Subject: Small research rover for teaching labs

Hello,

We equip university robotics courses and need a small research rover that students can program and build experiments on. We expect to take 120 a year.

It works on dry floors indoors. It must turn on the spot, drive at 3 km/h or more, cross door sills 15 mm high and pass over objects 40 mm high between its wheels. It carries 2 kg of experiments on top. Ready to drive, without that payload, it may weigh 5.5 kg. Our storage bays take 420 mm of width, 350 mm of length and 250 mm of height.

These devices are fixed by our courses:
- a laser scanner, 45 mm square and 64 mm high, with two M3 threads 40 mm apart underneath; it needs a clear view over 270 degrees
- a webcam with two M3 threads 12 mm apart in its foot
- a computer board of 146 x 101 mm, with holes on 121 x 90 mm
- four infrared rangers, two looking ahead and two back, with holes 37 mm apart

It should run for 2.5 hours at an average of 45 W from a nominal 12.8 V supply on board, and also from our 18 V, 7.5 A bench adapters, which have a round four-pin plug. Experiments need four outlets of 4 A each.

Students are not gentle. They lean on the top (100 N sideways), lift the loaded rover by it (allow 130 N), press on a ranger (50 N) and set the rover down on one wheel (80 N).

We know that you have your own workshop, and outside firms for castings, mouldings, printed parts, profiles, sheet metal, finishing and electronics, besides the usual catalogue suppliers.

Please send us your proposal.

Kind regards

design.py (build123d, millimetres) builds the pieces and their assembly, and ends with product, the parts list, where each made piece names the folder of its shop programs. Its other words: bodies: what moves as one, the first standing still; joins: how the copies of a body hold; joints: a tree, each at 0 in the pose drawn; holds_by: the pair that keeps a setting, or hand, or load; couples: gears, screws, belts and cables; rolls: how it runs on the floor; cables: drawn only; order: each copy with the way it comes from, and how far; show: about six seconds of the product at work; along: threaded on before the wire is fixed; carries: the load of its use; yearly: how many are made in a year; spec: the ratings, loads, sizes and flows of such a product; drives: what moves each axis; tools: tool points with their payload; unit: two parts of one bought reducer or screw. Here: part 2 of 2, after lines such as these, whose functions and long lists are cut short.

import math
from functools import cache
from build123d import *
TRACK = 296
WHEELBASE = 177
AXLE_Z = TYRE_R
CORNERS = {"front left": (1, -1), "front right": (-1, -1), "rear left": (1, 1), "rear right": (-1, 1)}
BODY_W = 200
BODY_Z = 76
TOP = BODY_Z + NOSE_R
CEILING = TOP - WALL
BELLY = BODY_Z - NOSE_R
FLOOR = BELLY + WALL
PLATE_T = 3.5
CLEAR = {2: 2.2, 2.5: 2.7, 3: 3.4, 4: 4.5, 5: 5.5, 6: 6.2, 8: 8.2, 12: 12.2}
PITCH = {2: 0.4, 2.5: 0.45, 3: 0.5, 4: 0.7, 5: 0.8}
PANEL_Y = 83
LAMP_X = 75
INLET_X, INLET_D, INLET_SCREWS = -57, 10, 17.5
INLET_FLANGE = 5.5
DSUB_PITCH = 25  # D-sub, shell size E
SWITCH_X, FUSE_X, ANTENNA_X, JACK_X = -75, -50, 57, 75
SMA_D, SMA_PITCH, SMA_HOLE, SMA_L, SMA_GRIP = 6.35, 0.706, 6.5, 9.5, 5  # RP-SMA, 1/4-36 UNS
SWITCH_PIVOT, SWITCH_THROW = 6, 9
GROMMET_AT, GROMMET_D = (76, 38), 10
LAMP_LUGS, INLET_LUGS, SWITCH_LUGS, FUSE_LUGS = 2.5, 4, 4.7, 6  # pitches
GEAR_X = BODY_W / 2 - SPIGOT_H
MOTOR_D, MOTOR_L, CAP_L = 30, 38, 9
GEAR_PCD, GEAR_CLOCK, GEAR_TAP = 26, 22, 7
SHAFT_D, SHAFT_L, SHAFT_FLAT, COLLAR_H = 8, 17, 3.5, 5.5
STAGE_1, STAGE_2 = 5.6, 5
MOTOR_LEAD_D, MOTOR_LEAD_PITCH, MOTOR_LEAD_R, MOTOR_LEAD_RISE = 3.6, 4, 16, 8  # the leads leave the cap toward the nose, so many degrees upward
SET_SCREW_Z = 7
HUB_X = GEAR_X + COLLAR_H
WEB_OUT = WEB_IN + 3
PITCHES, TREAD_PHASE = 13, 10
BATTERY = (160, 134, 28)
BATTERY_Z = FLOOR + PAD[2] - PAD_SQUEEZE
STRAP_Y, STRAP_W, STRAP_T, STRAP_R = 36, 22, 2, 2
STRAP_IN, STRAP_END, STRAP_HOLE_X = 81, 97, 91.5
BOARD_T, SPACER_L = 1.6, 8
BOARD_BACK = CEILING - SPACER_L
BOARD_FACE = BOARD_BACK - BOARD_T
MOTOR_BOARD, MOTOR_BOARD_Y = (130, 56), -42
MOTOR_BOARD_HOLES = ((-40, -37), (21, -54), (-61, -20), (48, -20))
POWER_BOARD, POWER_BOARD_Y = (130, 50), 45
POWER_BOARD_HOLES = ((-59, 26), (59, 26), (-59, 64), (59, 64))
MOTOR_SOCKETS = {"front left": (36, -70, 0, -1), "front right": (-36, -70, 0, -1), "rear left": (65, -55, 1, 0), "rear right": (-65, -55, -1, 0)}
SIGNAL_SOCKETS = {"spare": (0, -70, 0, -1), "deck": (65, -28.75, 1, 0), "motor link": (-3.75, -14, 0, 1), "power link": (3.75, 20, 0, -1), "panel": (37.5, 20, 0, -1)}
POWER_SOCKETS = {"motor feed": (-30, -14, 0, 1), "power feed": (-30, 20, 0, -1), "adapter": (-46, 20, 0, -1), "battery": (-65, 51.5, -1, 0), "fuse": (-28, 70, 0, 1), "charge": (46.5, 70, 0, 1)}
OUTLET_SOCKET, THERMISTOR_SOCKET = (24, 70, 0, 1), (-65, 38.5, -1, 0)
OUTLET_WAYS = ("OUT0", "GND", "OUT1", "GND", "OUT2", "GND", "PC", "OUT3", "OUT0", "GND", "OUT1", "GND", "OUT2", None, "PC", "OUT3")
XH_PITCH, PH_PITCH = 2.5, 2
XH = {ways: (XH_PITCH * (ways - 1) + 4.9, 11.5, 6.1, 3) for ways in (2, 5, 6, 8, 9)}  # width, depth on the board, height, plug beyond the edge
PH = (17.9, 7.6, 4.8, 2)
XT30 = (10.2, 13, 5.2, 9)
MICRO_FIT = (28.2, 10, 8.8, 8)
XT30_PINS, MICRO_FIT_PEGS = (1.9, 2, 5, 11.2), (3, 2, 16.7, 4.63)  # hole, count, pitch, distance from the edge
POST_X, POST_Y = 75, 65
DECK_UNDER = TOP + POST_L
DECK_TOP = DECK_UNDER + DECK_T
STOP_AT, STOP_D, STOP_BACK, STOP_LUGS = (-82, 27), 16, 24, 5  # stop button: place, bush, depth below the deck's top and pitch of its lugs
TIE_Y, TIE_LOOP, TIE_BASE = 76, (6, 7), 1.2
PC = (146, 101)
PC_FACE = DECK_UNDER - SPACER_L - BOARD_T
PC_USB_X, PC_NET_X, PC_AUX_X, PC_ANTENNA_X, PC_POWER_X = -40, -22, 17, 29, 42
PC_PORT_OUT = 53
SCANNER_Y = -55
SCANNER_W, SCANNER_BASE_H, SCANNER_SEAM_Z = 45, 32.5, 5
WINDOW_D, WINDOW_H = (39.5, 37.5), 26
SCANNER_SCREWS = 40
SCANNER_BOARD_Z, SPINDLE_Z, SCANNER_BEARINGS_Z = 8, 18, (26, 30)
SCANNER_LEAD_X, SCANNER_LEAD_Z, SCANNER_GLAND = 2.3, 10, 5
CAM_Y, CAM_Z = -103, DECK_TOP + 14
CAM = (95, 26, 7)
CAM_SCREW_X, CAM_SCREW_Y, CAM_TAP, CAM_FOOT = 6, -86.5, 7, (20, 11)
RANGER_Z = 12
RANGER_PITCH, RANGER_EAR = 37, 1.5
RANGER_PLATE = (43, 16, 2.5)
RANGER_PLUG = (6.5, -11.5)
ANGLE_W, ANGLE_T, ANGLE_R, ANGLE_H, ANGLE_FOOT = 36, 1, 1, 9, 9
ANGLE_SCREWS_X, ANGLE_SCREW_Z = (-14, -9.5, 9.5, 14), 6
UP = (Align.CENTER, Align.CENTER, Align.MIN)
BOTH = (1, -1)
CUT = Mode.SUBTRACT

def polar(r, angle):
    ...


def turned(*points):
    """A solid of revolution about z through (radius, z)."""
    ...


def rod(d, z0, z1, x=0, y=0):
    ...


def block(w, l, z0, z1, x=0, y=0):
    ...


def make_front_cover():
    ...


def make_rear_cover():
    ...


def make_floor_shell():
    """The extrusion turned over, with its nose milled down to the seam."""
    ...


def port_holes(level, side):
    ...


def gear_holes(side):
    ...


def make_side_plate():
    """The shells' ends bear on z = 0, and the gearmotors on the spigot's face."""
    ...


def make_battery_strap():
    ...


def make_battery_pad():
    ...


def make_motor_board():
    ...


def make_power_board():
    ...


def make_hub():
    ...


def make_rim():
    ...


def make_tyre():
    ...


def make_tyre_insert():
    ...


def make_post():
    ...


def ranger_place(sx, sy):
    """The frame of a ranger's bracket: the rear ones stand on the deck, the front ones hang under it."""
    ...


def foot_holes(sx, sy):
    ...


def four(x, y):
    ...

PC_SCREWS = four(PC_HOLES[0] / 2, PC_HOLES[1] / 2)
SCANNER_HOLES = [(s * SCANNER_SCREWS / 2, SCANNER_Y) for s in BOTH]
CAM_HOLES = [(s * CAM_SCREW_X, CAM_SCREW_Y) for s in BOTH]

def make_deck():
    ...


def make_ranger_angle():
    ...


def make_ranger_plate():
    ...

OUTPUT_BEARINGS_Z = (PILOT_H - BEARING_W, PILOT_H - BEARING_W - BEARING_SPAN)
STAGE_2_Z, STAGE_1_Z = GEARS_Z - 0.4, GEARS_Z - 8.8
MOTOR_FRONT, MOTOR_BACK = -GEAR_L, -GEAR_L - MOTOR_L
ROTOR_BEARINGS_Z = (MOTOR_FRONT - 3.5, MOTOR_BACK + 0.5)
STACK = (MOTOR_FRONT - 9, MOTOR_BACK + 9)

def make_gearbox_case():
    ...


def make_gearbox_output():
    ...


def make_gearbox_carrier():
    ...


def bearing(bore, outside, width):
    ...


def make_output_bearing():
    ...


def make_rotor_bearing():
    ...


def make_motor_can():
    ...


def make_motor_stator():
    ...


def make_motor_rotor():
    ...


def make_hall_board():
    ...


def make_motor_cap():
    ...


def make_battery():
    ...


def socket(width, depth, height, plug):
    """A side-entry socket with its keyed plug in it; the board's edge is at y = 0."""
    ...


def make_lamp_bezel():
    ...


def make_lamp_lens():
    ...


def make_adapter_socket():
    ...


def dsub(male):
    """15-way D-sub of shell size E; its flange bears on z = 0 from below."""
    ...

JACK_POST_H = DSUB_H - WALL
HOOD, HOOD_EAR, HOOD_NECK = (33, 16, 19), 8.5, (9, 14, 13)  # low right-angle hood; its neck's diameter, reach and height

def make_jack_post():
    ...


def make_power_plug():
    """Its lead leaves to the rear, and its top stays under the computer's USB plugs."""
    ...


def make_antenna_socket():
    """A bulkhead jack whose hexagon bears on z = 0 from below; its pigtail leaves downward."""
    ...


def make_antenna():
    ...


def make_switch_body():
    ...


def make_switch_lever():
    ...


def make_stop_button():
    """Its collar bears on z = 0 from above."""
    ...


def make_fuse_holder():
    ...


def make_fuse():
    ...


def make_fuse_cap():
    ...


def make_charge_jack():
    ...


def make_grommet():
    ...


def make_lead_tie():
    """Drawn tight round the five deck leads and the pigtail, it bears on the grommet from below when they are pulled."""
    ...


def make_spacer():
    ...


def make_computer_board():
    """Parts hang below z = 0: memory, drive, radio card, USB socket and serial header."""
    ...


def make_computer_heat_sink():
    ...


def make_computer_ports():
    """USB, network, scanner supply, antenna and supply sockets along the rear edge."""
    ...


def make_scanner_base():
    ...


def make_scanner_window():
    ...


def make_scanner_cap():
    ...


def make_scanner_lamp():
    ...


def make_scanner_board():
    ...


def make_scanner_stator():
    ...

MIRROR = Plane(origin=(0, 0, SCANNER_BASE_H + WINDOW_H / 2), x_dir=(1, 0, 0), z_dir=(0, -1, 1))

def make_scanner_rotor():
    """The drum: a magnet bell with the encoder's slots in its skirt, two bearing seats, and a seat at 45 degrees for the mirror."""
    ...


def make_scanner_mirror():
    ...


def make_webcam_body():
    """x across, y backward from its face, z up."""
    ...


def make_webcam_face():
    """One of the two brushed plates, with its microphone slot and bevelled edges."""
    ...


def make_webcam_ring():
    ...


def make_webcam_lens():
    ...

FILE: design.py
def make_ranger():
    """x across, y up, z the way that it looks."""
    with BuildPart() as part:
        with BuildSketch():
            SlotOverall(RANGER_PITCH + 7, 7)
            with GridLocations(RANGER_PITCH, 0, 2, 1):
                Circle(1.6, mode=CUT)
        extrude(amount=RANGER_EAR)
        add([block(28, 11, 0, 10), block(8, 10, 10, 17, x=-9.3), block(10.5, 10.5, 10, 17, x=8.3), block(10, 8, 10, 11.5, x=-1)])
        add([block(6, 8, 15.5, 17, x=-9.3), block(8.7, 8.7, 15.5, 17, x=8.3)], mode=CUT)
        add([block(6, 4, 11, 11.5, x=-1, y=1), block(16, 0.6, 3, 7.5, y=5.5)], mode=CUT)  # the field between the lenses, and the label's
        for x, r in ((-9.3, 2.8), (8.3, 4.1)):
            with Locations((x, 0)):
                add(turned((0, 15.5), (r, 15.5), (r * 0.7, 16.3), (0, 16.8)))
    return part.part


def make_ranger_plug():
    with BuildPart() as part:
        add(block(8, -RANGER_PLUG[1] - 5.5, RANGER_PLUG[0] - 2.4, RANGER_PLUG[0] + 2.4, y=(RANGER_PLUG[1] - 5.5) / 2))
        add(block(1.6, 3, RANGER_PLUG[0] + 1.6, RANGER_PLUG[0] + 2.4, y=RANGER_PLUG[1] + 1.5), mode=CUT)
    return part.part


def make_cable_tie():
    with BuildPart() as part:
        add(block(7, 12, 0, TIE_BASE, y=2))
        with BuildSketch(Plane.XZ.offset(-TIE_LOOP[0])):
            with Locations((0, TIE_LOOP[1] / 2 + 0.2)):
                Rectangle(7, TIE_LOOP[1] - 1)
            with Locations((0, TIE_LOOP[1])):
                SlotOverall(11.6, 7)
                SlotOverall(9.6, 5, mode=CUT)
        extrude(amount=2, both=True)
        add(block(5, 5, TIE_LOOP[1] + 3, TIE_LOOP[1] + 6, y=TIE_LOOP[0]))
        add(rod(CLEAR[3], 0, TIE_BASE), mode=CUT)
    return part.part


# ---------------------------------------------------------------- bought: fasteners

def hex_socket(af, top, depth):
    with BuildPart() as part:
        with BuildSketch(Plane.XY.offset(top)):
            RegularPolygon(af / 2, 6, major_radius=False)
        extrude(amount=-depth)
    return part.part


def shank(d, length):
    return (0, -length), (0.38 * d, -length), (d / 2, 0.12 * d - length), (d / 2, 0)


def button_screw(d, length):
    head, high, key = {2.5: (4.7, 1.4, 1.5), 3: (5.7, 1.65, 2), 5: (9.5, 2.75, 3)}[d]
    socket_room = hex_socket(key, high, 0.6 * high)
    with BuildPart() as part:
        with BuildSketch(Plane.XZ):
            with BuildLine():
                Polyline((0.23 * head, high), (0, high), *shank(d, length), (head / 2, 0), (head / 2, 0.15 * high))
                ThreePointArc((head / 2, 0.15 * high), (0.38 * head, 0.68 * high), (0.23 * head, high))
            make_face()
        revolve(axis=Axis.Z)
        add(socket_room, mode=CUT)
    return part.part


def cap_screw(d, length):
    head, key = {4: (7, 3), 5: (8.5, 4)}[d]
    socket_room = hex_socket(key, d, 0.55 * d)
    with BuildPart() as part:
        add(turned(*shank(d, length), (head / 2, 0), (head / 2, 0.9 * d), (head / 2 - 0.08 * d, d), (0, d)))
        add(socket_room, mode=CUT)
    return part.part


def pan_screw(d, length):
    head, high = {2: (4, 1.6), 3: (5.6, 2.4)}[d]
    with BuildPart() as part:
        add(turned(*shank(d, length), (head / 2, 0), (head / 2, 0.45 * high), (0.43 * head, 0.78 * high), (0.3 * head, high), (0, high)))
        add([block(w, l, 0.4 * high, high) for w, l in ((d, 0.25 * d), (0.25 * d, d))], mode=CUT)
    return part.part


def make_set_screw():
    socket_room = hex_socket(2, 0, 2)
    with BuildPart() as part:
        add(turned(*shank(4, 5), (0, 0)))
        add(socket_room, mode=CUT)
    return part.part


def nut(d):
    af, high = {2.5: (5, 2), 3: (5.5, 2.4), 6: (10, 3), SMA_D: (8, 2), 8: (13, 4), 12: (18, 6), STOP_D: (18, 3)}[d]
    r, edge = af / 2, 0.06 * af
    with BuildPart() as part:
        with BuildSketch():
            RegularPolygon(r, 6, major_radius=False)
        extrude(amount=high)
        add(turned((d / 2, 0), (r - 0.01, 0), (1.2 * r, edge), (1.2 * r, high - edge), (r - 0.01, high), (d / 2, high)), mode=Mode.INTERSECT)
    return part.part


def make_lock_nut():
    hexagon = nut(3)
    with BuildPart() as part:
        add([hexagon, turned((1.5, 2.4), (2.6, 2.4), (2.6, 3.6), (2.2, 4), (1.5, 4))])
    return part.part


WASHER_T = 0.8


def make_washer():
    with BuildPart() as part:
        Cylinder(4.5, WASHER_T, align=UP)
        Cylinder(2.15, WASHER_T, align=UP, mode=CUT)
    return part.part


# ---------------------------------------------------------------- places

OVER = Rot(180, 0, 0)


def axle(corner, x, spin=0):
    """On a wheel's axis, x from the middle of the robot: z points outward and x up."""
    sx, sy = corner
    return Plane(origin=(sx * x, sy * WHEELBASE / 2, AXLE_Z), x_dir=(0, 0, 1), z_dir=(sx, 0, 0)).location * Rot(0, 0, spin)


def gearmotor(corner):
    return axle(corner, GEAR_X, -corner[0] * corner[1] * GEAR_CLOCK)


def cap_frame(corner):
    """A motor's cap: x points along its leads."""
    return axle(corner, GEAR_X, -corner[0] * corner[1] * (90 - MOTOR_LEAD_RISE))


def tread(corner):
    """All four treads point the same way."""
    return Plane(origin=(corner[0] * TRACK / 2, corner[1] * WHEELBASE / 2, AXLE_Z), x_dir=(0, 0, 1), z_dir=(1, 0, 0)).location * Rot(0, 0, TREAD_PHASE)


def side(sx):
    return Plane(origin=(sx * BODY_W / 2, 0, BODY_Z), x_dir=(0, sx, 0), z_dir=(sx, 0, 0)).location


def side_screws(sx, holes):
    return [side(sx) * Pos(sx * y, z, PLATE_T) for y, z in holes]


def on_board(x, y, fx, fy):
    return Plane(origin=(x, y, BOARD_FACE), x_dir=(-fy, fx, 0), z_dir=(0, 0, -1)).location


def on_bracket(corner, x, y, z, way=1):
    """On a ranger's bracket, with z along its view (way 1) or against it."""
    return ranger_place(*corner) * Pos(x, y, z) * Rot(-90 * way, 0, 0)


def ranger_frame(corner):
    """The ranger itself is upright in every place, with its plug downward."""
    return on_bracket(corner, 0, RANGER_PLATE[2], RANGER_Z) * Rot(0, 0, 180 if corner[1] > 0 else 0)


WHEELS = list(CORNERS.values())
SHELLS = [(level, end) for level in (-1, 1) for end in (-1, 1)]
BOARD_SCREWS = [*MOTOR_BOARD_HOLES, *POWER_BOARD_HOLES]
STRAP_SCREWS = four(STRAP_HOLE_X, STRAP_Y)
SCANNER = Pos(0, SCANNER_Y, DECK_TOP)
WEBCAM = Pos(0, CAM_Y, CAM_Z)
COMPUTER = Pos(0, 0, PC_FACE)
FOOT_SCREWS = [(c[1], x, y) for c in WHEELS for x, y in foot_holes(*c)]

if __name__ == "__main__":
    floor_shell, side_plate, strap, pad, post, hub = make_floor_shell(), make_side_plate(), make_battery_strap(), make_battery_pad(), make_post(), make_hub()
    rim, tyre, insert, angle, ranger_plate = make_rim(), make_tyre(), make_tyre_insert(), make_ranger_angle(), make_ranger_plate()
    case, output, carrier, can, stator, rotor = make_gearbox_case(), make_gearbox_output(), make_gearbox_carrier(), make_motor_can(), make_motor_stator(), make_motor_rotor()
    hall, motor_cap, output_bearing, rotor_bearing, drum_bearing = make_hall_board(), make_motor_cap(), make_output_bearing(), make_rotor_bearing(), bearing(8, 12, 2.5)
    xh8, xh5, xt30, bezel, lens, jack_post, spacer = socket(*XH[8]), socket(*XH[5]), socket(*XT30), make_lamp_bezel(), make_lamp_lens(), make_jack_post(), make_spacer()
    ranger, ranger_plug, cam_face, set_screw, washer = make_ranger(), make_ranger_plug(), make_webcam_face(), make_set_screw(), make_washer()
    m3x10, m3x8, m3x6, m3x5, m25x6, m2x3, m2x6 = pan_screw(3, 10), *(button_screw(3, n) for n in (8, 6, 5)), button_screw(2.5, 6), pan_screw(2, 3), pan_screw(2, 6)
    post_screw, deck_screw, wheel_screw, m3_nut, m25_nut, m6_nut = button_screw(5, 10), cap_screw(5, 12), cap_screw(4, 12), nut(3), nut(2.5), nut(6)
    lock_nut, motor_screw, plug_screw, grommet = make_lock_nut(), button_screw(3, 10), button_screw(3, 12), make_grommet()
    assembly = Compound(children=[
        *[Pos(0, 0, BODY_Z) * Rot(0, 0, turn) * floor_shell for turn in (180, 0)],  # Floor shell
        Pos(0, 0, BODY_Z) * make_front_cover(),  # Front cover-1
        Pos(0, 0, BODY_Z) * make_rear_cover(),  # Rear cover-1
        *[side(sx) * side_plate for sx in BOTH],  # Side plate
        *[p * m3x10 for level, end in SHELLS for sx in BOTH for p in side_screws(sx, port_holes(level, end))],  # Shell screw
        *[p * motor_screw for sx, sy in WHEELS for p in side_screws(sx, gear_holes(sy))],  # Motor screw
        *[gearmotor(c) * case for c in WHEELS],  # Gearbox case
        *[axle(c, GEAR_X) * output for c in WHEELS],  # Gearbox output
        *[axle(c, GEAR_X) * carrier for c in WHEELS],  # Gearbox carrier
        *[gearmotor(c) * Pos(0, 0, z) * output_bearing for c in WHEELS for z in OUTPUT_BEARINGS_Z],  # Output bearing
        *[gearmotor(c) * can for c in WHEELS],  # Motor can
        *[gearmotor(c) * stator for c in WHEELS],  # Motor stator
        *[gearmotor(c) * rotor for c in WHEELS],  # Motor rotor
        *[gearmotor(c) * Pos(0, 0, z) * rotor_bearing for c in WHEELS for z in ROTOR_BEARINGS_Z],  # Rotor bearing
        *[gearmotor(c) * hall for c in WHEELS],  # Hall encoder
        *[cap_frame(c) * motor_cap for c in WHEELS],  # Motor cap
        *[axle(c, HUB_X) * hub for c in WHEELS],  # Hub
        *[axle(c, HUB_X + SET_SCREW_Z) * Pos(SHAFT_FLAT + 5, 0, 0) * Rot(0, 90, 0) * set_screw for c in WHEELS],  # Set screw
        *[axle(c, TRACK / 2) * rim for c in WHEELS],  # Rim
        *[tread(c) * tyre for c in WHEELS],  # Tyre
        *[tread(c) * insert for c in WHEELS],  # Tyre insert
        *[axle(c, TRACK / 2 + WEB_OUT) * washer for c in WHEELS],  # Wheel washer
        *[axle(c, TRACK / 2 + WEB_OUT + WASHER_T) * wheel_screw for c in WHEELS],  # Wheel screw
        *[Pos(0, s * STRAP_Y, FLOOR) * pad for s in (-1, 1)],  # Battery pad
        Pos(0, 0, BATTERY_Z) * make_battery(),  # Battery-1
        *[Pos(0, s * STRAP_Y, FLOOR) * strap for s in (-1, 1)],  # Battery strap
        *[Pos(x, y, BELLY) * OVER * m3x8 for x, y in STRAP_SCREWS],  # Strap screw
        *[Pos(x, y, FLOOR + STRAP_T) * lock_nut for x, y in STRAP_SCREWS],  # Strap nut
        Pos(0, MOTOR_BOARD_Y, BOARD_BACK) * Rot(0, 180, 0) * make_motor_board(),  # Motor board-1
        Pos(0, POWER_BOARD_Y, BOARD_BACK) * Rot(0, 180, 0) * make_power_board(),  # Power board-1
        *[on_board(*s) * xh8 for s in MOTOR_SOCKETS.values()],  # Signal socket
        on_board(*SIGNAL_SOCKETS["spare"]) * socket(*PH),  # Spare socket-1
        on_board(*SIGNAL_SOCKETS["deck"]) * socket(*XH[9]),  # Deck socket-1
        *[on_board(*SIGNAL_SOCKETS[end]) * xh5 for end in ("motor link", "power link")],  # Link socket
        on_board(*SIGNAL_SOCKETS["panel"]) * socket(*XH[6]),  # Panel socket-1
        *[on_board(*s) * xt30 for s in POWER_SOCKETS.values()],  # Power socket
        on_board(*OUTLET_SOCKET) * socket(*MICRO_FIT),  # Outlet socket-1
        on_board(*THERMISTOR_SOCKET) * socket(*XH[2]),  # Thermistor socket-1
        *[Pos(x, y, z) * spacer for places, z in ((BOARD_SCREWS, BOARD_BACK), (PC_SCREWS, PC_FACE + BOARD_T)) for x, y in places],  # Spacer
        *[Pos(x, y, z) * m3x5 for places, z in ((BOARD_SCREWS, TOP), (PC_SCREWS, DECK_TOP)) for x, y in places],  # Spacer screw
        *[Pos(x, y, z) * OVER * m3x5 for places, z in ((BOARD_SCREWS, BOARD_FACE), (PC_SCREWS, PC_FACE)) for x, y in places],  # Board screw
        Pos(LAMP_X, -PANEL_Y, TOP) * bezel,  # Power lamp-1
        Pos(LAMP_X, -PANEL_Y, TOP) * lens,  # Power lamp lens-1
        Pos(-LAMP_X, -PANEL_Y, TOP) * bezel,  # Charge lamp-1
        Pos(-LAMP_X, -PANEL_Y, TOP) * lens,  # Charge lamp lens-1
        *[Pos(s * LAMP_X, -PANEL_Y, CEILING) * OVER * m6_nut for s in BOTH],  # Lamp nut
        Pos(INLET_X, -PANEL_Y, CEILING) * make_adapter_socket(),  # Adapter socket-1
        *[Pos(INLET_X + s * INLET_SCREWS / 2, -PANEL_Y, TOP) * m2x6 for s in BOTH],  # Socket screw
        Pos(0, -PANEL_Y, CEILING) * dsub(True),  # Signal connector-1
        Pos(0, PANEL_Y, CEILING) * dsub(False),  # Outlet connector-1
        *[Pos(x, y, TOP) * jack_post for x, y in four(DSUB_PITCH / 2, PANEL_Y)],  # Jack post
        Pos(0, PANEL_Y, TOP + JACK_POST_H) * make_power_plug(),  # Power plug-1
        *[Pos(s * DSUB_PITCH / 2, PANEL_Y, TOP + JACK_POST_H + HOOD_EAR) * plug_screw for s in BOTH],  # Plug screw
        Pos(SWITCH_X, PANEL_Y, CEILING) * make_switch_body(),  # Main switch-1
        Pos(SWITCH_X, PANEL_Y, CEILING + SWITCH_PIVOT) * Rot(0, SWITCH_THROW, 0) * make_switch_lever(),  # Switch lever-1
        Pos(SWITCH_X, PANEL_Y, TOP) * m6_nut,  # Switch nut-1
        Pos(FUSE_X, PANEL_Y, TOP) * make_fuse_holder(),  # Fuse holder-1
        Pos(FUSE_X, PANEL_Y, TOP - 11) * make_fuse(),  # Fuse-1
        Pos(FUSE_X, PANEL_Y, TOP) * make_fuse_cap(),  # Fuse cap-1
        Pos(FUSE_X, PANEL_Y, CEILING) * OVER * nut(12),  # Holder nut-1
        Pos(JACK_X, PANEL_Y, TOP) * make_charge_jack(),  # Charge jack-1
        Pos(JACK_X, PANEL_Y, CEILING) * OVER * nut(8),  # Jack nut-1
        Pos(ANTENNA_X, PANEL_Y, CEILING) * make_antenna_socket(),  # Antenna socket-1
        Pos(ANTENNA_X, PANEL_Y, TOP) * nut(SMA_D),  # Antenna nut-1
        Pos(ANTENNA_X, PANEL_Y, CEILING + SMA_L - SMA_GRIP) * make_antenna(),  # Antenna-1
        *[Pos(s * GROMMET_AT[0], GROMMET_AT[1], TOP) * grommet for s in BOTH],  # Grommet
        Pos(*GROMMET_AT, CEILING - 1.5) * make_lead_tie(),  # Lead tie-1
        *[Pos(x, y, TOP) * post for x, y in four(POST_X, POST_Y)],  # Post
        *[Pos(x, y, CEILING) * OVER * post_screw for x, y in four(POST_X, POST_Y)],  # Post screw
        Pos(0, 0, DECK_UNDER) * make_deck(),  # Deck-1
        Pos(*STOP_AT, DECK_TOP) * make_stop_button(),  # Stop button-1
        Pos(*STOP_AT, DECK_UNDER) * OVER * nut(STOP_D),  # Stop nut-1
        *[Pos(x, y, DECK_TOP) * deck_screw for x, y in four(POST_X, POST_Y)],  # Deck screw
        COMPUTER * make_computer_board(),  # Computer-1
        COMPUTER * make_computer_heat_sink(),  # Computer heat sink-1
        COMPUTER * make_computer_ports(),  # Computer ports-1
        SCANNER * make_scanner_base(),  # Scanner base-1
        SCANNER * Pos(0, 0, SCANNER_BOARD_Z) * make_scanner_board(),  # Scanner board-1
        SCANNER * Pos(0, 0, SPINDLE_Z + 2) * make_scanner_stator(),  # Scanner stator-1
        *[SCANNER * Pos(0, 0, z) * drum_bearing for z in SCANNER_BEARINGS_Z],  # Scanner bearing
        SCANNER * make_scanner_rotor(),  # Scanner rotor-1
        SCANNER * MIRROR.location * make_scanner_mirror(),  # Scanner mirror-1
        SCANNER * Pos(0, 0, SCANNER_BASE_H) * make_scanner_window(),  # Scanner window-1
        SCANNER * Pos(0, 0, SCANNER_BASE_H + WINDOW_H) * make_scanner_cap(),  # Scanner cap-1
        SCANNER * Pos(0, 0, SCANNER_BASE_H + WINDOW_H) * make_scanner_lamp(),  # Scanner lamp-1
        WEBCAM * make_webcam_body(),  # Webcam-1
        *[WEBCAM * Rot(0, turn, 0) * cam_face for turn in (0, 180)],  # Webcam face
        WEBCAM * Rot(90, 0, 0) * make_webcam_ring(),  # Webcam ring-1
        WEBCAM * Rot(90, 0, 0) * make_webcam_lens(),  # Webcam lens-1
        *[Pos(x, y, DECK_UNDER) * OVER * m3x6 for x, y in SCANNER_HOLES],  # Scanner screw
        *[Pos(x, y, DECK_UNDER) * OVER * m3x8 for x, y in CAM_HOLES],  # Webcam screw
        *[ranger_place(*c) * angle for c in WHEELS],  # Ranger angle
        *[Pos(x, y, DECK_TOP + ANGLE_T * (end > 0)) * m25x6 for end, x, y in FOOT_SCREWS],  # Angle screw
        *[Pos(x, y, DECK_UNDER - ANGLE_T * (end < 0)) * OVER * m25_nut for end, x, y in FOOT_SCREWS],  # Angle nut
        *[on_bracket(c, 0, RANGER_PLATE[2], 0, -1) * ranger_plate for c in WHEELS],  # Ranger plate
        *[on_bracket(c, x, -ANGLE_T, ANGLE_SCREW_Z, -1) * m2x3 for c in WHEELS for x in ANGLE_SCREWS_X],  # Plate screw
        *[ranger_frame(c) * ranger for c in WHEELS],  # Ranger
        *[ranger_frame(c) * ranger_plug for c in WHEELS],  # Ranger plug
        *[on_bracket(c, s * RANGER_PITCH / 2, RANGER_PLATE[2] + RANGER_EAR, RANGER_Z) * m25x6 for c in WHEELS for s in BOTH],  # Ranger screw
        *[on_bracket(c, s * RANGER_PITCH / 2, 0, RANGER_Z, -1) * m25_nut for c in WHEELS for s in BOTH],  # Ranger nut
        Pos(0, TIE_Y, DECK_TOP) * make_cable_tie(),  # Cable tie-1
        Pos(0, TIE_Y, DECK_TOP + TIE_BASE) * m3x6,  # Tie screw-1
        Pos(0, TIE_Y, DECK_UNDER) * OVER * m3_nut,  # Tie nut-1
    ])


# ---------------------------------------------------------------- harness

BEND = 3.2


def cable(d, finish, *corners):
    """A cable along straight runs, with bends of BEND diameters' radius between them."""
    points = [Vector(c) for c in corners]
    ways = [(b - a).normalized() for a, b in zip(points, points[1:])]
    through = [(points[0], ways[0])]
    for p, a, b in zip(points[1:], ways, ways[1:]):
        back = max(BEND * d * math.tan(math.radians(a.get_angle(b)) / 2), 1)
        through += [(p - a * back, a), (p + b * back, b)]
    through.append((points[-1], ways[-1]))
    kept = [t for t, before in zip(through[1:], through) if (t[0] - before[0]).dot(t[1]) > 1.5]
    kept = [through[0], *kept[:-1], through[-1]] if kept[-1] is not through[-1] else [through[0], *kept]
    return {"d": d, "finish": finish, "through": [["chassis", [round(v, 2) for v in p], [round(v, 3) for v in way]] for p, way in kept]}


def mouth(place, kind, along=0, out=0):
    """Where a wire leaves a plug: so far along its row, and so far out."""
    return (on_board(*place) * Pos(along, kind[3] + out, kind[2] / 2)).position


def motor_lead(name, s):
    """The phases (s = 1) or the screened Hall lead (-1). Their way along the nose is the slack that lets the top be lifted 60."""
    sx, sy = CORNERS[name]
    place = MOTOR_SOCKETS[name]
    end = mouth(place, XH[8], -6.25 if s > 0 else 3.75)
    upper = math.copysign(1, abs(place[0]) - abs(end.X) if sy < 0 else place[1] - end.Y)  # the lead that runs farther lies outside in the first bend and the last
    start, nose = ((cap_frame((sx, sy)) * Pos(MOTOR_LEAD_R + out, upper * sx * sy * MOTOR_LEAD_PITCH / 2, MOTOR_BACK - CAP_L / 2)).position for out in (0, 13 + upper))
    if sy < 0:
        x, y, z = sx * (86 - 2 * upper), -104 - 2 * upper, end.Z + upper
        return cable(MOTOR_LEAD_D, BLACK, start, nose, (x, nose.Y, nose.Z), (x, y, z), (end.X, y, z), end)
    x, z = sx * 95, 89 + 2 * upper
    return cable(MOTOR_LEAD_D, BLACK, start, nose, (x, nose.Y, nose.Z), (x, 100 + upper, z), (x, end.Y, z), end)


def pack_lead(d, finish, y, low, run, high, end):
    """From the pack's end face, in a loop down the side channel: the slack that lets the top be lifted 60."""
    turn = low - 55
    return cable(d, finish, (-BATTERY[0] / 2, y, low), (run, y, low), (run, turn, low), (run, turn, high), (run, end.Y, high), (run, end.Y, end.Z), end)


def battery_wire(s, finish):
    end = mouth(SP["battery"], XT30, s * PLUS)
    inner = math.copysign(1.3, end.Y - SP["battery"][1])
    return pack_lead(2.2, finish, 54, BATTERY_Z + 4.6 + inner, -88, BATTERY_Z + 21.4 - inner, end)


def fuse_wire(s):
    """Out to the panel fuse (s = 1) and back."""
    start = mouth(SP["fuse"], XT30, s * PLUS)
    outer = math.copysign(1, start.X - SP["fuse"][0])
    x, back = FUSE_X - outer * FUSE_LUGS / 2, 95 + 1.5 * outer
    return cable(2.2, RED, start, (start.X, back, start.Z), (x, back, FUSE_LUG_Z), (x, PANEL_Y + LUG_HALF, FUSE_LUG_Z))


def in_grommet(k):
    """Six leads pass it in a ring; the last is the pigtail."""
    return [a + b for a, b in zip(GROMMET_AT, polar(1.85, 30 - 60 * k))]


def deck_lead(k, *onward):
    """One of the five leads that leave the motor board by the grommet."""
    (x, y), start = in_grommet(k), mouth(SIGNAL_SOCKETS["deck"], XH[9], 3 * (k - 2))
    z = start.Z + GROMMET_AT[1] - y
    return cable(1.5, "black rubber", start, (x, start.Y, z), (x, y, z), (x, y, 128 - 2 * k), *onward)


def ranger_lead(k, corner):
    plug = (ranger_frame(corner) * Pos(0, RANGER_PLUG[1], RANGER_PLUG[0])).position
    low = plug.Z - (7 if corner[1] < 0 else 16)
    return deck_lead(k, (corner[0] * 38, corner[1] * 62, 130 - k if corner[1] > 0 else 128), (plug.X, plug.Y, low), plug)


def scanner_lead(s, port_x, port_z):
    """Back over the deck, through the tie, round the rear edge, and forward into a port of the computer."""
    x, z = s * SCANNER_LEAD_X, DECK_TOP + SCANNER_LEAD_Z
    y, low, back = SCANNER_Y + SCANNER_W / 2 + SCANNER_GLAND, DECK_TOP + TIE_LOOP[1], TIE_Y + 24.5
    return cable(4.5, "black rubber", (x, y, z), (x, y + 10, z), (x + 2, 35, z + 3), (x, TIE_Y - 4, low), (x, back, low), (port_x, back, port_z - 2.5), (port_x, 64, port_z), (port_x, PC_PORT_OUT, port_z))


def lamp_wire(s, pin, finish):
    """From the panel socket, between the boards and along the cover's edge, to the lamp on side s."""
    lug = s if pin % 2 else -s
    start, x, y = panel_pin(pin), s * LAMP_X + lug * LAMP_LUGS / 2, 12 - 1.2 * pin
    return cable(1, finish, start, (start.X, y, start.Z), (start.X + 12 * s, y, HIGH_RUN), (x, y, HIGH_RUN), (x, -68, HIGH_RUN), (x, -75, LAMP_LUG_Z), (x, LUG_HALF - PANEL_Y, LAMP_LUG_Z))


def switch_wire(pin):
    start, x, y = panel_pin(pin), SWITCH_X + (pin - 1.5) * SWITCH_LUGS, 11 + 1.1 * pin
    return cable(1, GREY, start, (start.X, y, start.Z), (start.X - 12, y, HIGH_RUN + 1.2), (x, y, HIGH_RUN + 1.2), (x, 58, HIGH_RUN + 1.2), (x, 72, PANEL_LUG_Z), (x, PANEL_Y - LUG_HALF, PANEL_LUG_Z))


def stop_wire(s):
    """The main switch's line runs through the stop button: up from the panel socket (s = 1) and down to the switch (-1)."""
    pin, lug, run = panel_pin(2), SWITCH_X + SWITCH_LUGS / 2, HIGH_RUN + 1.2
    x, y, end = 1.2 - GROMMET_AT[0], GROMMET_AT[1] - 1.5 * s, STOP_AT[0] + s * STOP_LUGS / 2
    if s > 0:
        low = [pin, (pin.X, 13.2, pin.Z), (pin.X - 12, 13.2, run), (x, 13.2, run)]
    else:
        low = [(lug, PANEL_Y - LUG_HALF, PANEL_LUG_Z), (lug, 72, PANEL_LUG_Z), (lug, 58, run)]
    return cable(1, GREY, *low, (x, y, run), (x, y, STOP_LUG_Z), (end, STOP_AT[1] + 5, STOP_LUG_Z), (end, STOP_AT[1] + LUG_HALF, STOP_LUG_Z))


def panel_pin(pin):
    return mouth(SS["panel"], XH[6], XH_PITCH * (3.5 - pin))


def adapter_wire(s, finish):
    end = mouth(SP["adapter"], XT30, s * PLUS)
    inner = math.copysign(1, end.X - SP["adapter"][0])
    x, run, back, y = INLET_X - inner * INLET_LUGS / 2, inner - 82, inner - 94, 4 - inner
    return cable(1.8, finish, (x, -PANEL_Y - LUG_HALF, PANEL_LUG_Z), (x, back, PANEL_LUG_Z), (run, back, PANEL_LUG_Z), (run, -75, HIGH_RUN), (run, -25, HIGH_RUN), (run, y, end.Z), (end.X, y, end.Z), end)


def charge_wire(s, finish):
    x, back, end = JACK_X - s * 1.8, 97 - s, mouth(SP["charge"], XT30, s * PLUS)
    return cable(1.6, finish, (x, PANEL_Y + 2.7, TOP - 12), (x, back, TOP - 12), (end.X, back, end.Z), end)


def feed_wire(s, finish):
    """A loop between the boards, long enough to be plugged in."""
    a, b, z = mouth(SP["power feed"], XT30, s * PLUS), mouth(SP["motor feed"], XT30, s * PLUS), 87.3 + 1.2 * s
    return cable(2.2, finish, a, (a.X, 4.1, z + 3 + s), (-46, 4.1, z), (-60, 11, z), (-76, 11, z), (-76, -5, z), (-60, -5, z), (-46, 1.9, z), (b.X, 1.9, z + 3 + s), b)


def link_cable():
    a, b = mouth(SS["power link"], XH[5]), mouth(SS["motor link"], XH[5])
    return cable(2.4, GREY, a, (a.X, 9.2, a.Z), (a.X + 18, 9.2, 87), (38, 12, 87), (58, 12, 87), (58, -6, 87), (38, -6, 87), (b.X + 18, -3.2, 87), (b.X, -3.2, b.Z), b)


def outlet_wire(way, net):
    """One of the fifteen AWG 22 wires from the outlet socket's two rows to the rear D-sub."""
    row, k = divmod(way, 8)
    start = mouth(OUTLET_SOCKET, MICRO_FIT, 3 * (k - 3.5)) + (0, 0, 1.5 - 3 * row)
    x, back, z = 1.4 * (k - 3.5), 100.3 - 1.4 * k, CEILING - 6.8 - 1.4 * row
    return cable(1.3, BLACK if net == "GND" else RED, start, (start.X, back, start.Z), (x, back, z), (x, PANEL_Y + 2.5, z))


RED, BLACK, GREY = "red plastic", "black rubber", "grey plastic"
HOOD_Z = TOP + JACK_POST_H + HOOD_NECK[2]
FUSE_LUG_Z, LAMP_LUG_Z, PANEL_LUG_Z = TOP - 15, TOP - 11.5, CEILING - 12
STOP_LUG_Z = DECK_TOP - STOP_BACK - 2
PORT_Z = PC_FACE - 4.5
SP, SS = POWER_SOCKETS, SIGNAL_SOCKETS
PLUS = -XT30_PINS[2] / 2  # where an XT30 has its plus pin
POLES = ((1, RED), (-1, BLACK))
LUG_HALF, HIGH_RUN = 1.2, 96.6


def thread(male, d, start, end, pitch=None):
    return {"male": male, "d": d, "pitch": pitch or PITCH[d], "from": list(start), "to": list(end)}


def names(piece, *numbers):
    return [f"{piece}-{n}" for n in numbers]


def span(piece, first, count):
    return names(piece, *range(first, first + count))


def put(copies, way=None, travel=15):
    return {"put": copies, **({"from": [round(v, 4) for v in way], "travel": travel} if way else {})}


def made(folder, material, finish):
    return {"folder": folder, "material": material, "finish": finish}


def bought(name, finish, material, grams, *threads):
    return {"bought": name, "finish": finish, "material": material, "grams": grams, **({"threads": list(threads)} if threads else {})}


def stainless(name):
    return {"bought": name, "finish": "stainless steel"}


ABOVE, BELOW = (0, 0, 1), (0, 0, -1)
ANODISED = "#1c1c1f anodised"
GEARMOTOR = "brushless motor 12 V 16 W with planetary gearbox 28:1 and Hall encoder, 32 mm, shaft 8 in two ball bearings"
WHEEL = "hobby truck wheel 133 x 76 for a 14 mm hexagon, ready glued, with its foam"
LIDAR = "laser scanner 270 deg 10 m with brushless mirror motor, 10 to 30 V 3.6 W, Ethernet"
CAMERA = "wide-angle USB webcam 5 V 1 W with foot"
SBC = "3.5-inch single-board computer 9 to 24 V 12 W with memory, drive, radio and a fused 12 V 1 A outlet, fixing holes on 121 x 90"
RANGER = "infrared ranger 0.2 to 1.5 m, 5 V, with its plug"
TOGGLE = "toggle switch 28 V 3 A, M6 bush"
HOLDER = "panel fuse holder 5 x 20, 16 A, with screw cap"
DSUB_THREADS = [thread(False, 3, (s * DSUB_PITCH / 2, 0, 0), (s * DSUB_PITCH / 2, 0, -4)) for s in BOTH]
LAMP_THREAD = thread(True, 6, (0, 0, 0), (0, 0, -9), 0.75)
NUMBERED = [(k + 1, name, corner) for k, (name, corner) in enumerate(CORNERS.items())]


def gearmotor_parts(n):
    single = ("Gearbox case", "Gearbox output", "Gearbox carrier", "Motor can", "Motor stator", "Motor rotor", "Hall encoder", "Motor cap")
    return [*(f"{p}-{n}" for p in single), *span("Output bearing", 2 * n - 1, 2), *span("Rotor bearing", 2 * n - 1, 2)]


def side_steps(k, sx):
    steps = [put([f"Side plate-{k}"])]
    for n in (k, k + 2):
        steps += [put(gearmotor_parts(n), (-sx, 0, 0), 25), put(span("Motor screw", 4 * n - 3, 4), (sx, 0, 0))]
    return {"group": f"side {k}", "steps": steps}

def shell_screws(shells, k):
    return put([c for i in shells for c in span("Shell screw", 6 * i + 3 * k - 2, 3)], (BOTH[k - 1], 0, 0))


def board_steps(name, first, sockets):
    return [{"group": name.lower(), "steps": [put([f"{name}-1"]), put(sockets, BELOW)]},
            put(span("Spacer", first, 4), BELOW), put(span("Spacer screw", first, 4), ABOVE), put([f"@{name.lower()}"], BELOW, 30), put(span("Board screw", first, 4), BELOW)]


def post_steps(first):
    return [put(span("Post", first, 2), ABOVE), put(span("Post screw", first, 2), BELOW), put(span("Jack post", first, 2), ABOVE)]


def wheel_steps(n, sx):
    out = (sx, 0, 0)
    return [put([f"Hub-{n}"], out, 20), put([f"Set screw-{n}"], ABOVE),
            put([f"Rim-{n}", f"Tyre-{n}", f"Tyre insert-{n}"], out, 50), put([f"Wheel washer-{n}"], out, 60), put([f"Wheel screw-{n}"], out, 70)]


def ranger_steps(n, corner):
    look = (ranger_place(*corner) * Pos(0, 1, 0)).position - ranger_place(*corner).position
    return [put([f"Ranger angle-{n}"], (0, 0, corner[1])), put(span("Angle screw", 2 * n - 1, 2), ABOVE), put(span("Angle nut", 2 * n - 1, 2), BELOW),
            put([f"Ranger plate-{n}"], look), put(span("Plate screw", 4 * n - 3, 4), -look, 6), put([f"Ranger-{n}", f"Ranger plug-{n}"], look),
            put(span("Ranger screw", 2 * n - 1, 2), look, 25), put(span("Ranger nut", 2 * n - 1, 2), -look, 6)]


MOTOR_BOARD_SOCKETS = [*span("Signal socket", 1, 4), "Spare socket-1", "Deck socket-1", "Link socket-1", "Power socket-1"]
POWER_BOARD_SOCKETS = ["Link socket-2", "Panel socket-1", *span("Power socket", 2, 5), "Outlet socket-1", "Thermistor socket-1"]

product = {
    "name": "V4 four-wheeled research rover",
    "yearly": 120,
    "pieces": {
        "Floor shell": made("floor_shell", "aluminium 6063-T6", ANODISED),
        "Front cover": made("front_cover", "aluminium 6063-T6", ANODISED),
        "Rear cover": made("rear_cover", "aluminium 6063-T6", ANODISED),
        "Side plate": made("side_plate", "aluminium 5052-H32", ANODISED),
        "Deck": made("deck", "aluminium 5052-H32", ANODISED),
        "Ranger angle": made("ranger_angle", "structural steel S355", "#1c1c1f paint"),
        "Ranger plate": made("ranger_plate", "aluminium 5052-H32", ANODISED),
        "Battery strap": made("battery_strap", "aluminium 5052-H32", "aluminium"),
        "Battery pad": made("battery_pad", "foam", "dark grey plastic"),
        "Post": made("post", "aluminium 6061-T6", "aluminium"),
        "Hub": made("hub", "aluminium 6061-T6", "aluminium"),
        "Motor board": made("motor_board", "FR4", "green plastic"),
        "Power board": made("power_board", "FR4", "green plastic"),
        "Rim": bought(WHEEL, "#f1eee2 plastic", "PA6", 54),
        "Tyre": bought(WHEEL, "black rubber", "rubber", 123),
        "Tyre insert": bought(WHEEL, "grey plastic", "foam", 36),
        "Gearbox case": bought(GEARMOTOR, "steel", "steel", 82, *(thread(False, 3, (x, y, 0), (x, y, -GEAR_TAP)) for x, y in (polar(GEAR_PCD / 2, 90 * k) for k in range(4)))),
        "Gearbox output": bought(GEARMOTOR, "steel", "steel", 29),
        "Gearbox carrier": bought(GEARMOTOR, "brass", "steel", 16),
        "Output bearing": bought(GEARMOTOR, "chrome", "steel", 3.5),
        "Motor can": bought(GEARMOTOR, "black paint", "steel", 26),
        "Motor stator": bought(GEARMOTOR, "copper", "steel", 42),
        "Motor rotor": bought(GEARMOTOR, "blackened steel", "steel", 17),
        "Rotor bearing": bought(GEARMOTOR, "chrome", "steel", 0.4),
        "Hall encoder": bought(GEARMOTOR, "green plastic", "FR4", 1.5),
        "Motor cap": bought(GEARMOTOR, "black plastic", "PA6", 2.5),
        "Battery": bought("LiFePO4 battery pack 12.8 V 10 Ah with protection board and thermistor", "#2a5db0 plastic", "PVC", 1050),
        "Signal socket": bought("JST XH socket, 8 ways, 3 A, side entry, with its keyed plug", "white plastic", "PA6", 1.5),
        "Spare socket": bought("JST PH socket, 8 ways, 2 A, side entry, with its keyed plug", "white plastic", "PA6", 0.9),
        "Deck socket": bought("JST XH socket, 9 ways, 3 A, side entry, with its keyed plug", "white plastic", "PA6", 1.7),
        "Link socket": bought("JST XH socket, 5 ways, 3 A, side entry, with its keyed plug", "white plastic", "PA6", 1),
        "Panel socket": bought("JST XH socket, 6 ways, 3 A, side entry, with its keyed plug", "white plastic", "PA6", 1.2),
        "Power socket": bought("XT30 socket, 15 A, side entry, with its keyed plug", "#e8c020 plastic", "PA6", 2),
        "Outlet socket": bought("Micro-Fit 3.0 socket, 16 ways, 5 A each, side entry, with its keyed plug", "black plastic", "PA6", 5),
        "Thermistor socket": bought("JST XH socket, 2 ways, 3 A, side entry, with its keyed plug", "white plastic", "PA6", 0.5),
        "Spacer": bought("hexagon spacer M3 x 8, tapped through", "brass", "brass", 1.3, thread(False, 3, (0, 0, 0), (0, 0, SPACER_L))),
        "Power lamp": bought("red panel LED 10 mA in M6 bezel", "black plastic", "PA6", 1, LAMP_THREAD),
        "Power lamp lens": bought("red panel LED 10 mA in M6 bezel", "#8c1c14 plastic", "PC", 0.1),
        "Charge lamp": bought("green panel LED 10 mA in M6 bezel", "black plastic", "PA6", 1, LAMP_THREAD),
        "Charge lamp lens": bought("green panel LED 10 mA in M6 bezel", "#5a6a20 plastic", "PC", 0.1),
        "Adapter socket": bought("4-pin round DC panel socket 18 V 7.5 A", "#3a3a3a plastic", "PBT-GF30", 4,
                                 *(thread(False, 2, (s * INLET_SCREWS / 2, 0, 0), (s * INLET_SCREWS / 2, 0, -INLET_FLANGE)) for s in BOTH)),
        "Signal connector": bought("D-sub DE-15 panel connector, pins", "nickel", "steel", 6, *DSUB_THREADS),
        "Outlet connector": bought("D-sub DE-15 panel connector, machined sockets of 5 A", "nickel", "steel", 6, *DSUB_THREADS),
        "Jack post": bought("D-sub jack post M3", "nickel", "brass", 0.8, thread(True, 3, (0, 0, 0), (0, 0, -5)), thread(False, 3, (0, 0, JACK_POST_H), (0, 0, 0.6))),
        "Power plug": bought("D-sub DE-15 cable plug, machined pins of 5 A, with low right-angle hood", "black plastic", "ABS", 14),
        "Main switch": bought(TOGGLE, "#a02018 plastic", "PA6", 4, thread(True, 6, (0, 0, 0), (0, 0, SWITCH_PIVOT + 1), 0.75)),
        "Switch lever": bought(TOGGLE, "chrome", "brass", 0.6),
        "Stop button": bought("latching stop button 30 V DC 3 A, opening contact, 30 mm head, M16x1 bush", "#c01818 plastic", "PA6", 15, thread(True, STOP_D, (0, 0, 0), (0, 0, -7), 1)),
        "Stop nut": bought("ring nut M16x1 of the stop button", "nickel", "brass", 1.9, thread(False, STOP_D, (0, 0, 0), (0, 0, 3), 1)),
        "Fuse holder": bought(HOLDER, "black plastic", "PBT-GF30", 4, thread(True, 12, (0, 0, 0), (0, 0, -9), 1), thread(False, 9, (0, 0, 7), (0, 0, 1), 1)),
        "Fuse cap": bought("screw cap of the fuse holder", "black plastic", "PBT-GF30", 1.5, thread(True, 9, (0, 0, 7), (0, 0, 2), 1)),
        "Fuse": bought("cartridge fuse 5 x 20, 15 A", "nickel", "glass", 1),
        "Charge jack": {"bought": "JACK 5.5x2.1"},
        "Grommet": bought("split rubber grommet for a 10 mm hole", "black rubber", "rubber", 0.4),
        "Lead tie": bought("cable tie 2.5 mm", "black plastic", "PA6", 0.2),
        "Computer": bought(SBC, "#14261c plastic", "FR4", 105),
        "Computer heat sink": bought(SBC, ANODISED, "aluminium", 58),
        "Computer ports": bought(SBC, "nickel", "steel", 22),
        "Antenna": bought("stub antenna 2.4 GHz, RP-SMA", "black plastic", "TPE", 4, thread(False, SMA_D, (0, 0, 0), (0, 0, SMA_GRIP), SMA_PITCH)),
        "Antenna socket": bought("RP-SMA bulkhead jack with pigtail", "brass", "brass", 4, thread(True, SMA_D, (0, 0, 0), (0, 0, SMA_L), SMA_PITCH)),
        "Antenna nut": bought("nut 1/4-36 of the bulkhead jack", "brass", "brass", 0.4, thread(False, SMA_D, (0, 0, 0), (0, 0, 2), SMA_PITCH)),
        "Scanner base": bought(LIDAR, "#26262a paint", "aluminium", 75, *(thread(False, 3, (s * SCANNER_SCREWS / 2, 0, 0), (s * SCANNER_SCREWS / 2, 0, 6)) for s in BOTH)),
        "Scanner board": bought(LIDAR, "green plastic", "FR4", 12),
        "Scanner stator": bought(LIDAR, "copper", "steel", 7),
        "Scanner bearing": bought(LIDAR, "chrome", "steel", 0.7),
        "Scanner rotor": bought(LIDAR, "black plastic", "PC", 12),
        "Scanner mirror": bought(LIDAR, "chrome", "glass", 2),
        "Scanner window": bought(LIDAR, "#08080a plastic", "PC", 7),
        "Scanner cap": bought(LIDAR, "#ff7a26 plastic", "PC", 7),
        "Scanner lamp": bought(LIDAR, "#6c6c74 plastic", "PC", 0.1),
        "Webcam": bought(CAMERA, "#18191b plastic", "ABS", 45,
                         *(thread(False, 3, (s * CAM_SCREW_X, CAM_SCREW_Y - CAM_Y, DECK_TOP - CAM_Z), (s * CAM_SCREW_X, CAM_SCREW_Y - CAM_Y, DECK_TOP - CAM_Z + CAM_TAP)) for s in BOTH)),
        "Webcam face": bought(CAMERA, "#55524f paint", "aluminium", 1),
        "Webcam ring": bought(CAMERA, "aluminium", "aluminium", 6),
        "Webcam lens": bought(CAMERA, "#101210 plastic", "glass", 3),
        "Ranger": bought(RANGER, "#1e1e20 plastic", "ABS", 4.5),
        "Ranger plug": bought(RANGER, "white plastic", "PA6", 0.3),
        "Cable tie": bought("screw-mount cable tie", "black plastic", "PA6", 0.6),
        "Shell screw": stainless("ISO7045 M3x10"),
        "Motor screw": stainless("ISO7380 M3x10"),
        "Plug screw": stainless("ISO7380 M3x12"),
        **{name: stainless("ISO7380 M3x8") for name in ("Strap screw", "Webcam screw")},
        **{name: stainless("ISO7380 M3x6") for name in ("Scanner screw", "Tie screw")},
        **{name: stainless("ISO7380 M3x5") for name in ("Spacer screw", "Board screw")},
        **{name: stainless("ISO7380 M2.5x6") for name in ("Angle screw", "Ranger screw")},
        **{name: stainless("ISO4032 M2.5") for name in ("Angle nut", "Ranger nut")},
        "Strap nut": stainless("ISO10511 M3"),
        "Tie nut": stainless("ISO4032 M3"),
        **{name: stainless("ISO4035 M6x0.75") for name in ("Lamp nut", "Switch nut")},
        "Holder nut": stainless("ISO4035 M12x1"),
        "Jack nut": stainless("ISO4035 M8x1"),
        "Plate screw": stainless("ISO7045 M2x3"),
        "Socket screw": stainless("ISO7045 M2x6"),
        "Post screw": stainless("ISO7380 M5x10"),
        "Deck screw": {"bought": "ISO4762 M5x12", "finish": "blackened steel"},
        "Wheel screw": stainless("ISO4762 M4x12"),
        "Wheel washer": stainless("ISO7089 M4"),
        "Set screw": {"bought": "ISO4026 M4x5", "finish": "blackened steel"},
    },
    "bodies": {
        "chassis": ["Floor shell-1"],
        **{f"{name} wheel": [f"{p}-{n}" for p in ("Gearbox output", "Hub", "Set screw", "Rim", "Tyre", "Tyre insert", "Wheel washer", "Wheel screw")] for n, name, _ in NUMBERED},
        **{f"{name} carrier": [f"Gearbox carrier-{n}"] for n, name, _ in NUMBERED},
        **{f"{name} rotor": [f"Motor rotor-{n}"] for n, name, _ in NUMBERED},
        "scanner mirror": ["Scanner rotor-1", "Scanner mirror-1"],
        "switch lever": ["Switch lever-1"],
    },
    "joins": [
        *([f"Tyre-{n}", f"Rim-{n}", "glue"] for n, _, _ in NUMBERED),
        *([f"Battery pad-{n}", f"Floor shell-{n}", "glue"] for n in (1, 2)),
        # This glue is medium thread locker, which a key undoes; the shell, post, deck and bracket screws get it too
        *([f"{screw}-{n}", f"Hub-{n}", "glue"] for n, _, _ in NUMBERED for screw in ("Set screw", "Wheel screw")),
        *([screw, f"Gearbox case-{n}", "glue"] for n, _, _ in NUMBERED for screw in span("Motor screw", 4 * n - 3, 4)),
        # The lamps and the computer come assembled: a lens is potted in its bezel and the heat sink is screwed on
        *([f"{lamp} lens-1", f"{lamp}-1", "glue"] for lamp in ("Power lamp", "Charge lamp")),
        ["Computer heat sink-1", "Computer-1", "glue"], ["Computer ports-1", "Computer-1", "solder"],
        *([s, "Motor board-1", "solder"] for s in MOTOR_BOARD_SOCKETS),
        *([s, "Power board-1", "solder"] for s in POWER_BOARD_SOCKETS),
    ],
    "joints": [
        *({"name": f"{name} {part}", "type": "hinge", "on": "chassis", "moves": f"{name} {part}", "at": [sx * x, sy * WHEELBASE / 2, AXLE_Z], "axis": [1, 0, 0]}
          for part, x in (("wheel", GEAR_X), ("carrier", GEAR_X + STAGE_1_Z), ("rotor", GEAR_X + sum(STACK) / 2)) for _, name, (sx, sy) in NUMBERED),
        {"name": "scanner mirror", "type": "hinge", "on": "chassis", "moves": "scanner mirror", "at": [0, SCANNER_Y, DECK_TOP + 25], "axis": [0, 0, 1]},
        {"name": "main switch", "type": "hinge", "on": "chassis", "moves": "switch lever", "at": [SWITCH_X, PANEL_Y, CEILING + SWITCH_PIVOT], "axis": [0, 1, 0],
         "range": [-2 * SWITCH_THROW, 0], "holds_by": ["Switch lever-1", "Main switch-1"]},
    ],
    "couples": [
        *({"follows": f"{name} carrier", "drive": f"{name} wheel", "ratio": STAGE_2, "between": [f"Gearbox carrier-{n}", f"Gearbox output-{n}"], "unit": True} for n, name, _ in NUMBERED),
        *({"follows": f"{name} rotor", "drive": f"{name} carrier", "ratio": STAGE_1, "between": [f"Motor rotor-{n}", f"Gearbox carrier-{n}"], "unit": True} for n, name, _ in NUMBERED),
    ],
    "drives": [
        *({"joint": f"{name} wheel", "by": [f"Motor stator-{n}", f"Motor rotor-{n}"], "rated": 0.8, "peak": 1.25, "speed": 936, "brake": False} for n, name, _ in NUMBERED),
        {"joint": "scanner mirror", "by": ["Scanner stator-1", "Scanner rotor-1"], "rated": 0.002, "peak": 0.005, "speed": 14400, "brake": False},
    ],
    "rolls": {"along": [0, -1, 0], "wheels": [[f"{name} wheel", f"Tyre-{n}"] for n, name, _ in NUMBERED]},
    "tools": [{"on": "Deck-1", "at": [0, 0, DECK_TOP], "payload_kg": 2}],
    "carries": [{"on": ["Deck-1"], "newtons": 20}],
    # Rails
    #   battery 12.8 V, 15 A: pack, XT30 on the power board, and out and back through the panel fuse; the charge jack (3.8 A) joins it behind that fuse
    #     through a resettable fuse and diodes, so its pin is dead until a 14.6 V charger is plugged in
    #   adapter 18 V, 7.5 A: round socket, power board; it takes over the load and charges the pack to 14.2 V at 2 A, with the robot on or off
    #   system 12.8 or 18 V, 15 A: switched on the power board by the main switch and the stop button in series, so that either cuts the drives
    #   motor feed, 10 A at most: XT30 lead to the motor board
    #   four outlets of 4 A and the computer's 1.3 A, each behind a resettable fuse: two contacts each of the rear D-sub (computer 1 and 2; outlets 3 and 15,
    #     4 and 5, 11 and 12, 13 and 14); contacts 6 to 10 share the return, 3 A each at the panel fuse's 15 A
    #   5 V, 1 A (Hall sensors, rangers) and 3.3 V, 0.2 A (controller, RS232): made on the motor board
    # Loads and inputs
    #   each wheel motor (2.5 A peak): its own DRV8313 on the motor board, by a lead of three AWG 22 cores; no brakes, no fan
    #   each Hall encoder: filtered inputs of the controller, by a screened 5-core lead to the same plug
    #   the pack's thermistor: the charger, by a 2-core lead
    #   four rangers: analogue inputs of the controller, by 3-core leads through the grommet; the computer's RS232 lead and the antenna's pigtail run with them,
    #     and the plugs at their upper ends pass the 10 mm hole one by one before the split grommet goes in
    #   computer: the power plug's lead; scanner: the computer's 12 V outlet and network port; webcam: the computer's USB
    #   main switch with the stop button, and both lamps: panel socket of the power board; spare signals: front D-sub
    "cables": [
        *(motor_lead(name, s) for name in CORNERS for s in BOTH),
        pack_lead(1.8, GREY, 57, BATTERY_Z + 10.6, -91.5, BATTERY_Z + 22.6, mouth(THERMISTOR_SOCKET, XH[2])),
        *(fuse_wire(s) for s in BOTH),
        *(wire(s, finish) for wire in (battery_wire, feed_wire, adapter_wire, charge_wire) for s, finish in POLES),
        link_cable(),
        *(outlet_wire(way, net) for way, net in enumerate(OUTLET_WAYS) if net),
        cable(1, GREY, mouth(SS["spare"], PH), mouth(SS["spare"], PH, 0, 3), (0, 2.5 - PANEL_Y, CEILING - 8.5)),
        switch_wire(1), *(stop_wire(s) for s in BOTH),
        lamp_wire(1, 3, RED), lamp_wire(1, 4, BLACK), lamp_wire(-1, 5, "green plastic"), lamp_wire(-1, 6, BLACK),
        *(ranger_lead(k, corner) for k, corner in zip((2, 3, 0, 4), WHEELS)),
        deck_lead(1, (82, 15, 138), (82, 0, PC_FACE - 3.5), (PC[0] / 2, 0, PC_FACE - 3.5)),
        cable(1.8, GREY, (ANTENNA_X, PANEL_Y, CEILING - SMA_L), (ANTENNA_X, PANEL_Y, 88), (GROMMET_AT[0], 62, 88), (*in_grommet(5), 88), (*in_grommet(5), 120), (52, 68, 123), (PC_ANTENNA_X, 88, 131),
              (PC_ANTENNA_X, 66, PORT_Z), (PC_ANTENNA_X, PC_PORT_OUT + SMA_GRIP, PORT_Z)),
        cable(4, BLACK, (0, PANEL_Y + HOOD_NECK[1], HOOD_Z), (0, 110, HOOD_Z), (PC_POWER_X, 110, PORT_Z), (PC_POWER_X, PC_PORT_OUT, PORT_Z)),
        scanner_lead(1, PC_AUX_X, PORT_Z), scanner_lead(-1, PC_NET_X, PC_FACE - 7),
        cable(2.5, BLACK, (0, CAM_Y + 6, CAM_Z - CAM[1] / 2), (0, CAM_Y + 6, DECK_UNDER - 5.2), (0, -75, DECK_UNDER - 5.2), (0, -62, PC_FACE - 3.2), (0, -PC[1] / 2, PC_FACE - 3.2)),
    ],
    "order": [
        side_steps(1, 1), side_steps(2, -1),
        put(["@side 1"]), put(["Floor shell-1"], (-1, 0, 0), 95), put(["Floor shell-2"], (-1, 0, 0), 95), shell_screws((0, 1), 1), put(["@side 2"], (-1, 0, 0), 90), shell_screws((0, 1), 2),
        put(names("Battery pad", 1, 2), ABOVE, 65), put(["Battery-1"], ABOVE, 60), put(names("Battery strap", 1, 2), ABOVE, 65),
        put(span("Strap screw", 1, 4), BELOW), put(span("Strap nut", 1, 4), ABOVE, 60),
        {"group": "front cover", "steps": [
            put(["Front cover-1"]), put(["Signal connector-1", "Adapter socket-1"], BELOW), put(names("Socket screw", 1, 2), ABOVE), *post_steps(1),
            put(["Power lamp-1", "Power lamp lens-1"], ABOVE), put(["Charge lamp-1", "Charge lamp lens-1"], ABOVE), put(names("Lamp nut", 1, 2), BELOW),
            *board_steps("Motor board", 1, MOTOR_BOARD_SOCKETS)]},
        {"group": "rear cover", "steps": [
            put(["Rear cover-1"]), put(["Outlet connector-1"], BELOW), *post_steps(3), put(["Main switch-1", "Switch lever-1"], BELOW, 20), put(["Switch nut-1"], ABOVE),
            put(["Fuse holder-1", "Charge jack-1", *names("Grommet", 1, 2)], ABOVE, 20), put(["Holder nut-1", "Jack nut-1", "Lead tie-1", "Antenna socket-1"], BELOW, 20), put(["Antenna nut-1"], ABOVE),
            put(["Power plug-1"], ABOVE), put(names("Plug screw", 1, 2), ABOVE, 30),
            *board_steps("Power board", 5, POWER_BOARD_SOCKETS)]},
        {"group": "deck", "steps": [
            put(["Deck-1"]), *(step for n, _, corner in NUMBERED for step in ranger_steps(n, corner)),
            put(["Stop button-1"], ABOVE, 35), put(["Stop nut-1"], BELOW, 35),
            put(["Cable tie-1"], ABOVE), put(["Tie screw-1"], ABOVE), put(["Tie nut-1"], BELOW),
            put([*(f"Scanner {p}-1" for p in ("base", "board", "stator", "rotor", "mirror", "window", "cap", "lamp")), *names("Scanner bearing", 1, 2)], ABOVE),
            put(["Webcam-1", *names("Webcam face", 1, 2), "Webcam ring-1", "Webcam lens-1"], ABOVE, 70), put([*names("Scanner screw", 1, 2), *names("Webcam screw", 1, 2)], BELOW),
            put(span("Spacer", 9, 4), BELOW), put(span("Spacer screw", 9, 4), ABOVE),
            put(["Computer-1", "Computer heat sink-1", "Computer ports-1"], BELOW, 30), put(span("Board screw", 9, 4), BELOW)]},
        # The deck joins both covers into one top, which is wired on the bench with all its sockets in the open.
        {"group": "top", "steps": [put(["@deck"]), put(["@rear cover"], BELOW, 60), put(["@front cover"], BELOW, 60), put(span("Deck screw", 1, 4), ABOVE)]},
        # Held 60 above its place, open at both sides, it takes the plugs of the four motors, the pack and its thermistor; then it comes to rest on the spigots.
        put(["@top"], ABOVE, 60), shell_screws((2, 3), 1), shell_screws((2, 3), 2),
        *(step for n, _, (sx, _) in NUMBERED for step in wheel_steps(n, sx)),
        put(["Antenna-1"], ABOVE), put(["Fuse-1"], ABOVE, 25), put(["Fuse cap-1"], ABOVE),
    ],
    "show": [
        {"move": {"scanner mirror": 720}, "seconds": 0.8, "steady": True},
        {"move": {"roll": 420, "scanner mirror": 2880}, "seconds": 2.6},
        {"move": {"roll": 0, "scanner mirror": 5040}, "seconds": 2.6},
    ],
    "spec": {"size": [370, 320, None], "grams": 3986, "volts": 12.8, "watts": 45, "run_hours": 2.5,
             # A push on the deck, the laden robot lifted by it, a finger on a ranger, a drop onto one wheel, and the drive's peak torque
             "loads": [{"on": "Deck-1", "newtons": 100, "way": [1, 0, 0]}, {"on": "Deck-1", "newtons": 130, "way": [0, 0, 1]},
                       {"on": "Ranger-3", "newtons": 50, "way": [0, 0, -1]}, {"on": "Rim-1", "newtons": 80, "way": [0, 0, 1]},
                       {"joint": "front left wheel", "newton_metres": 1.25}]},
}
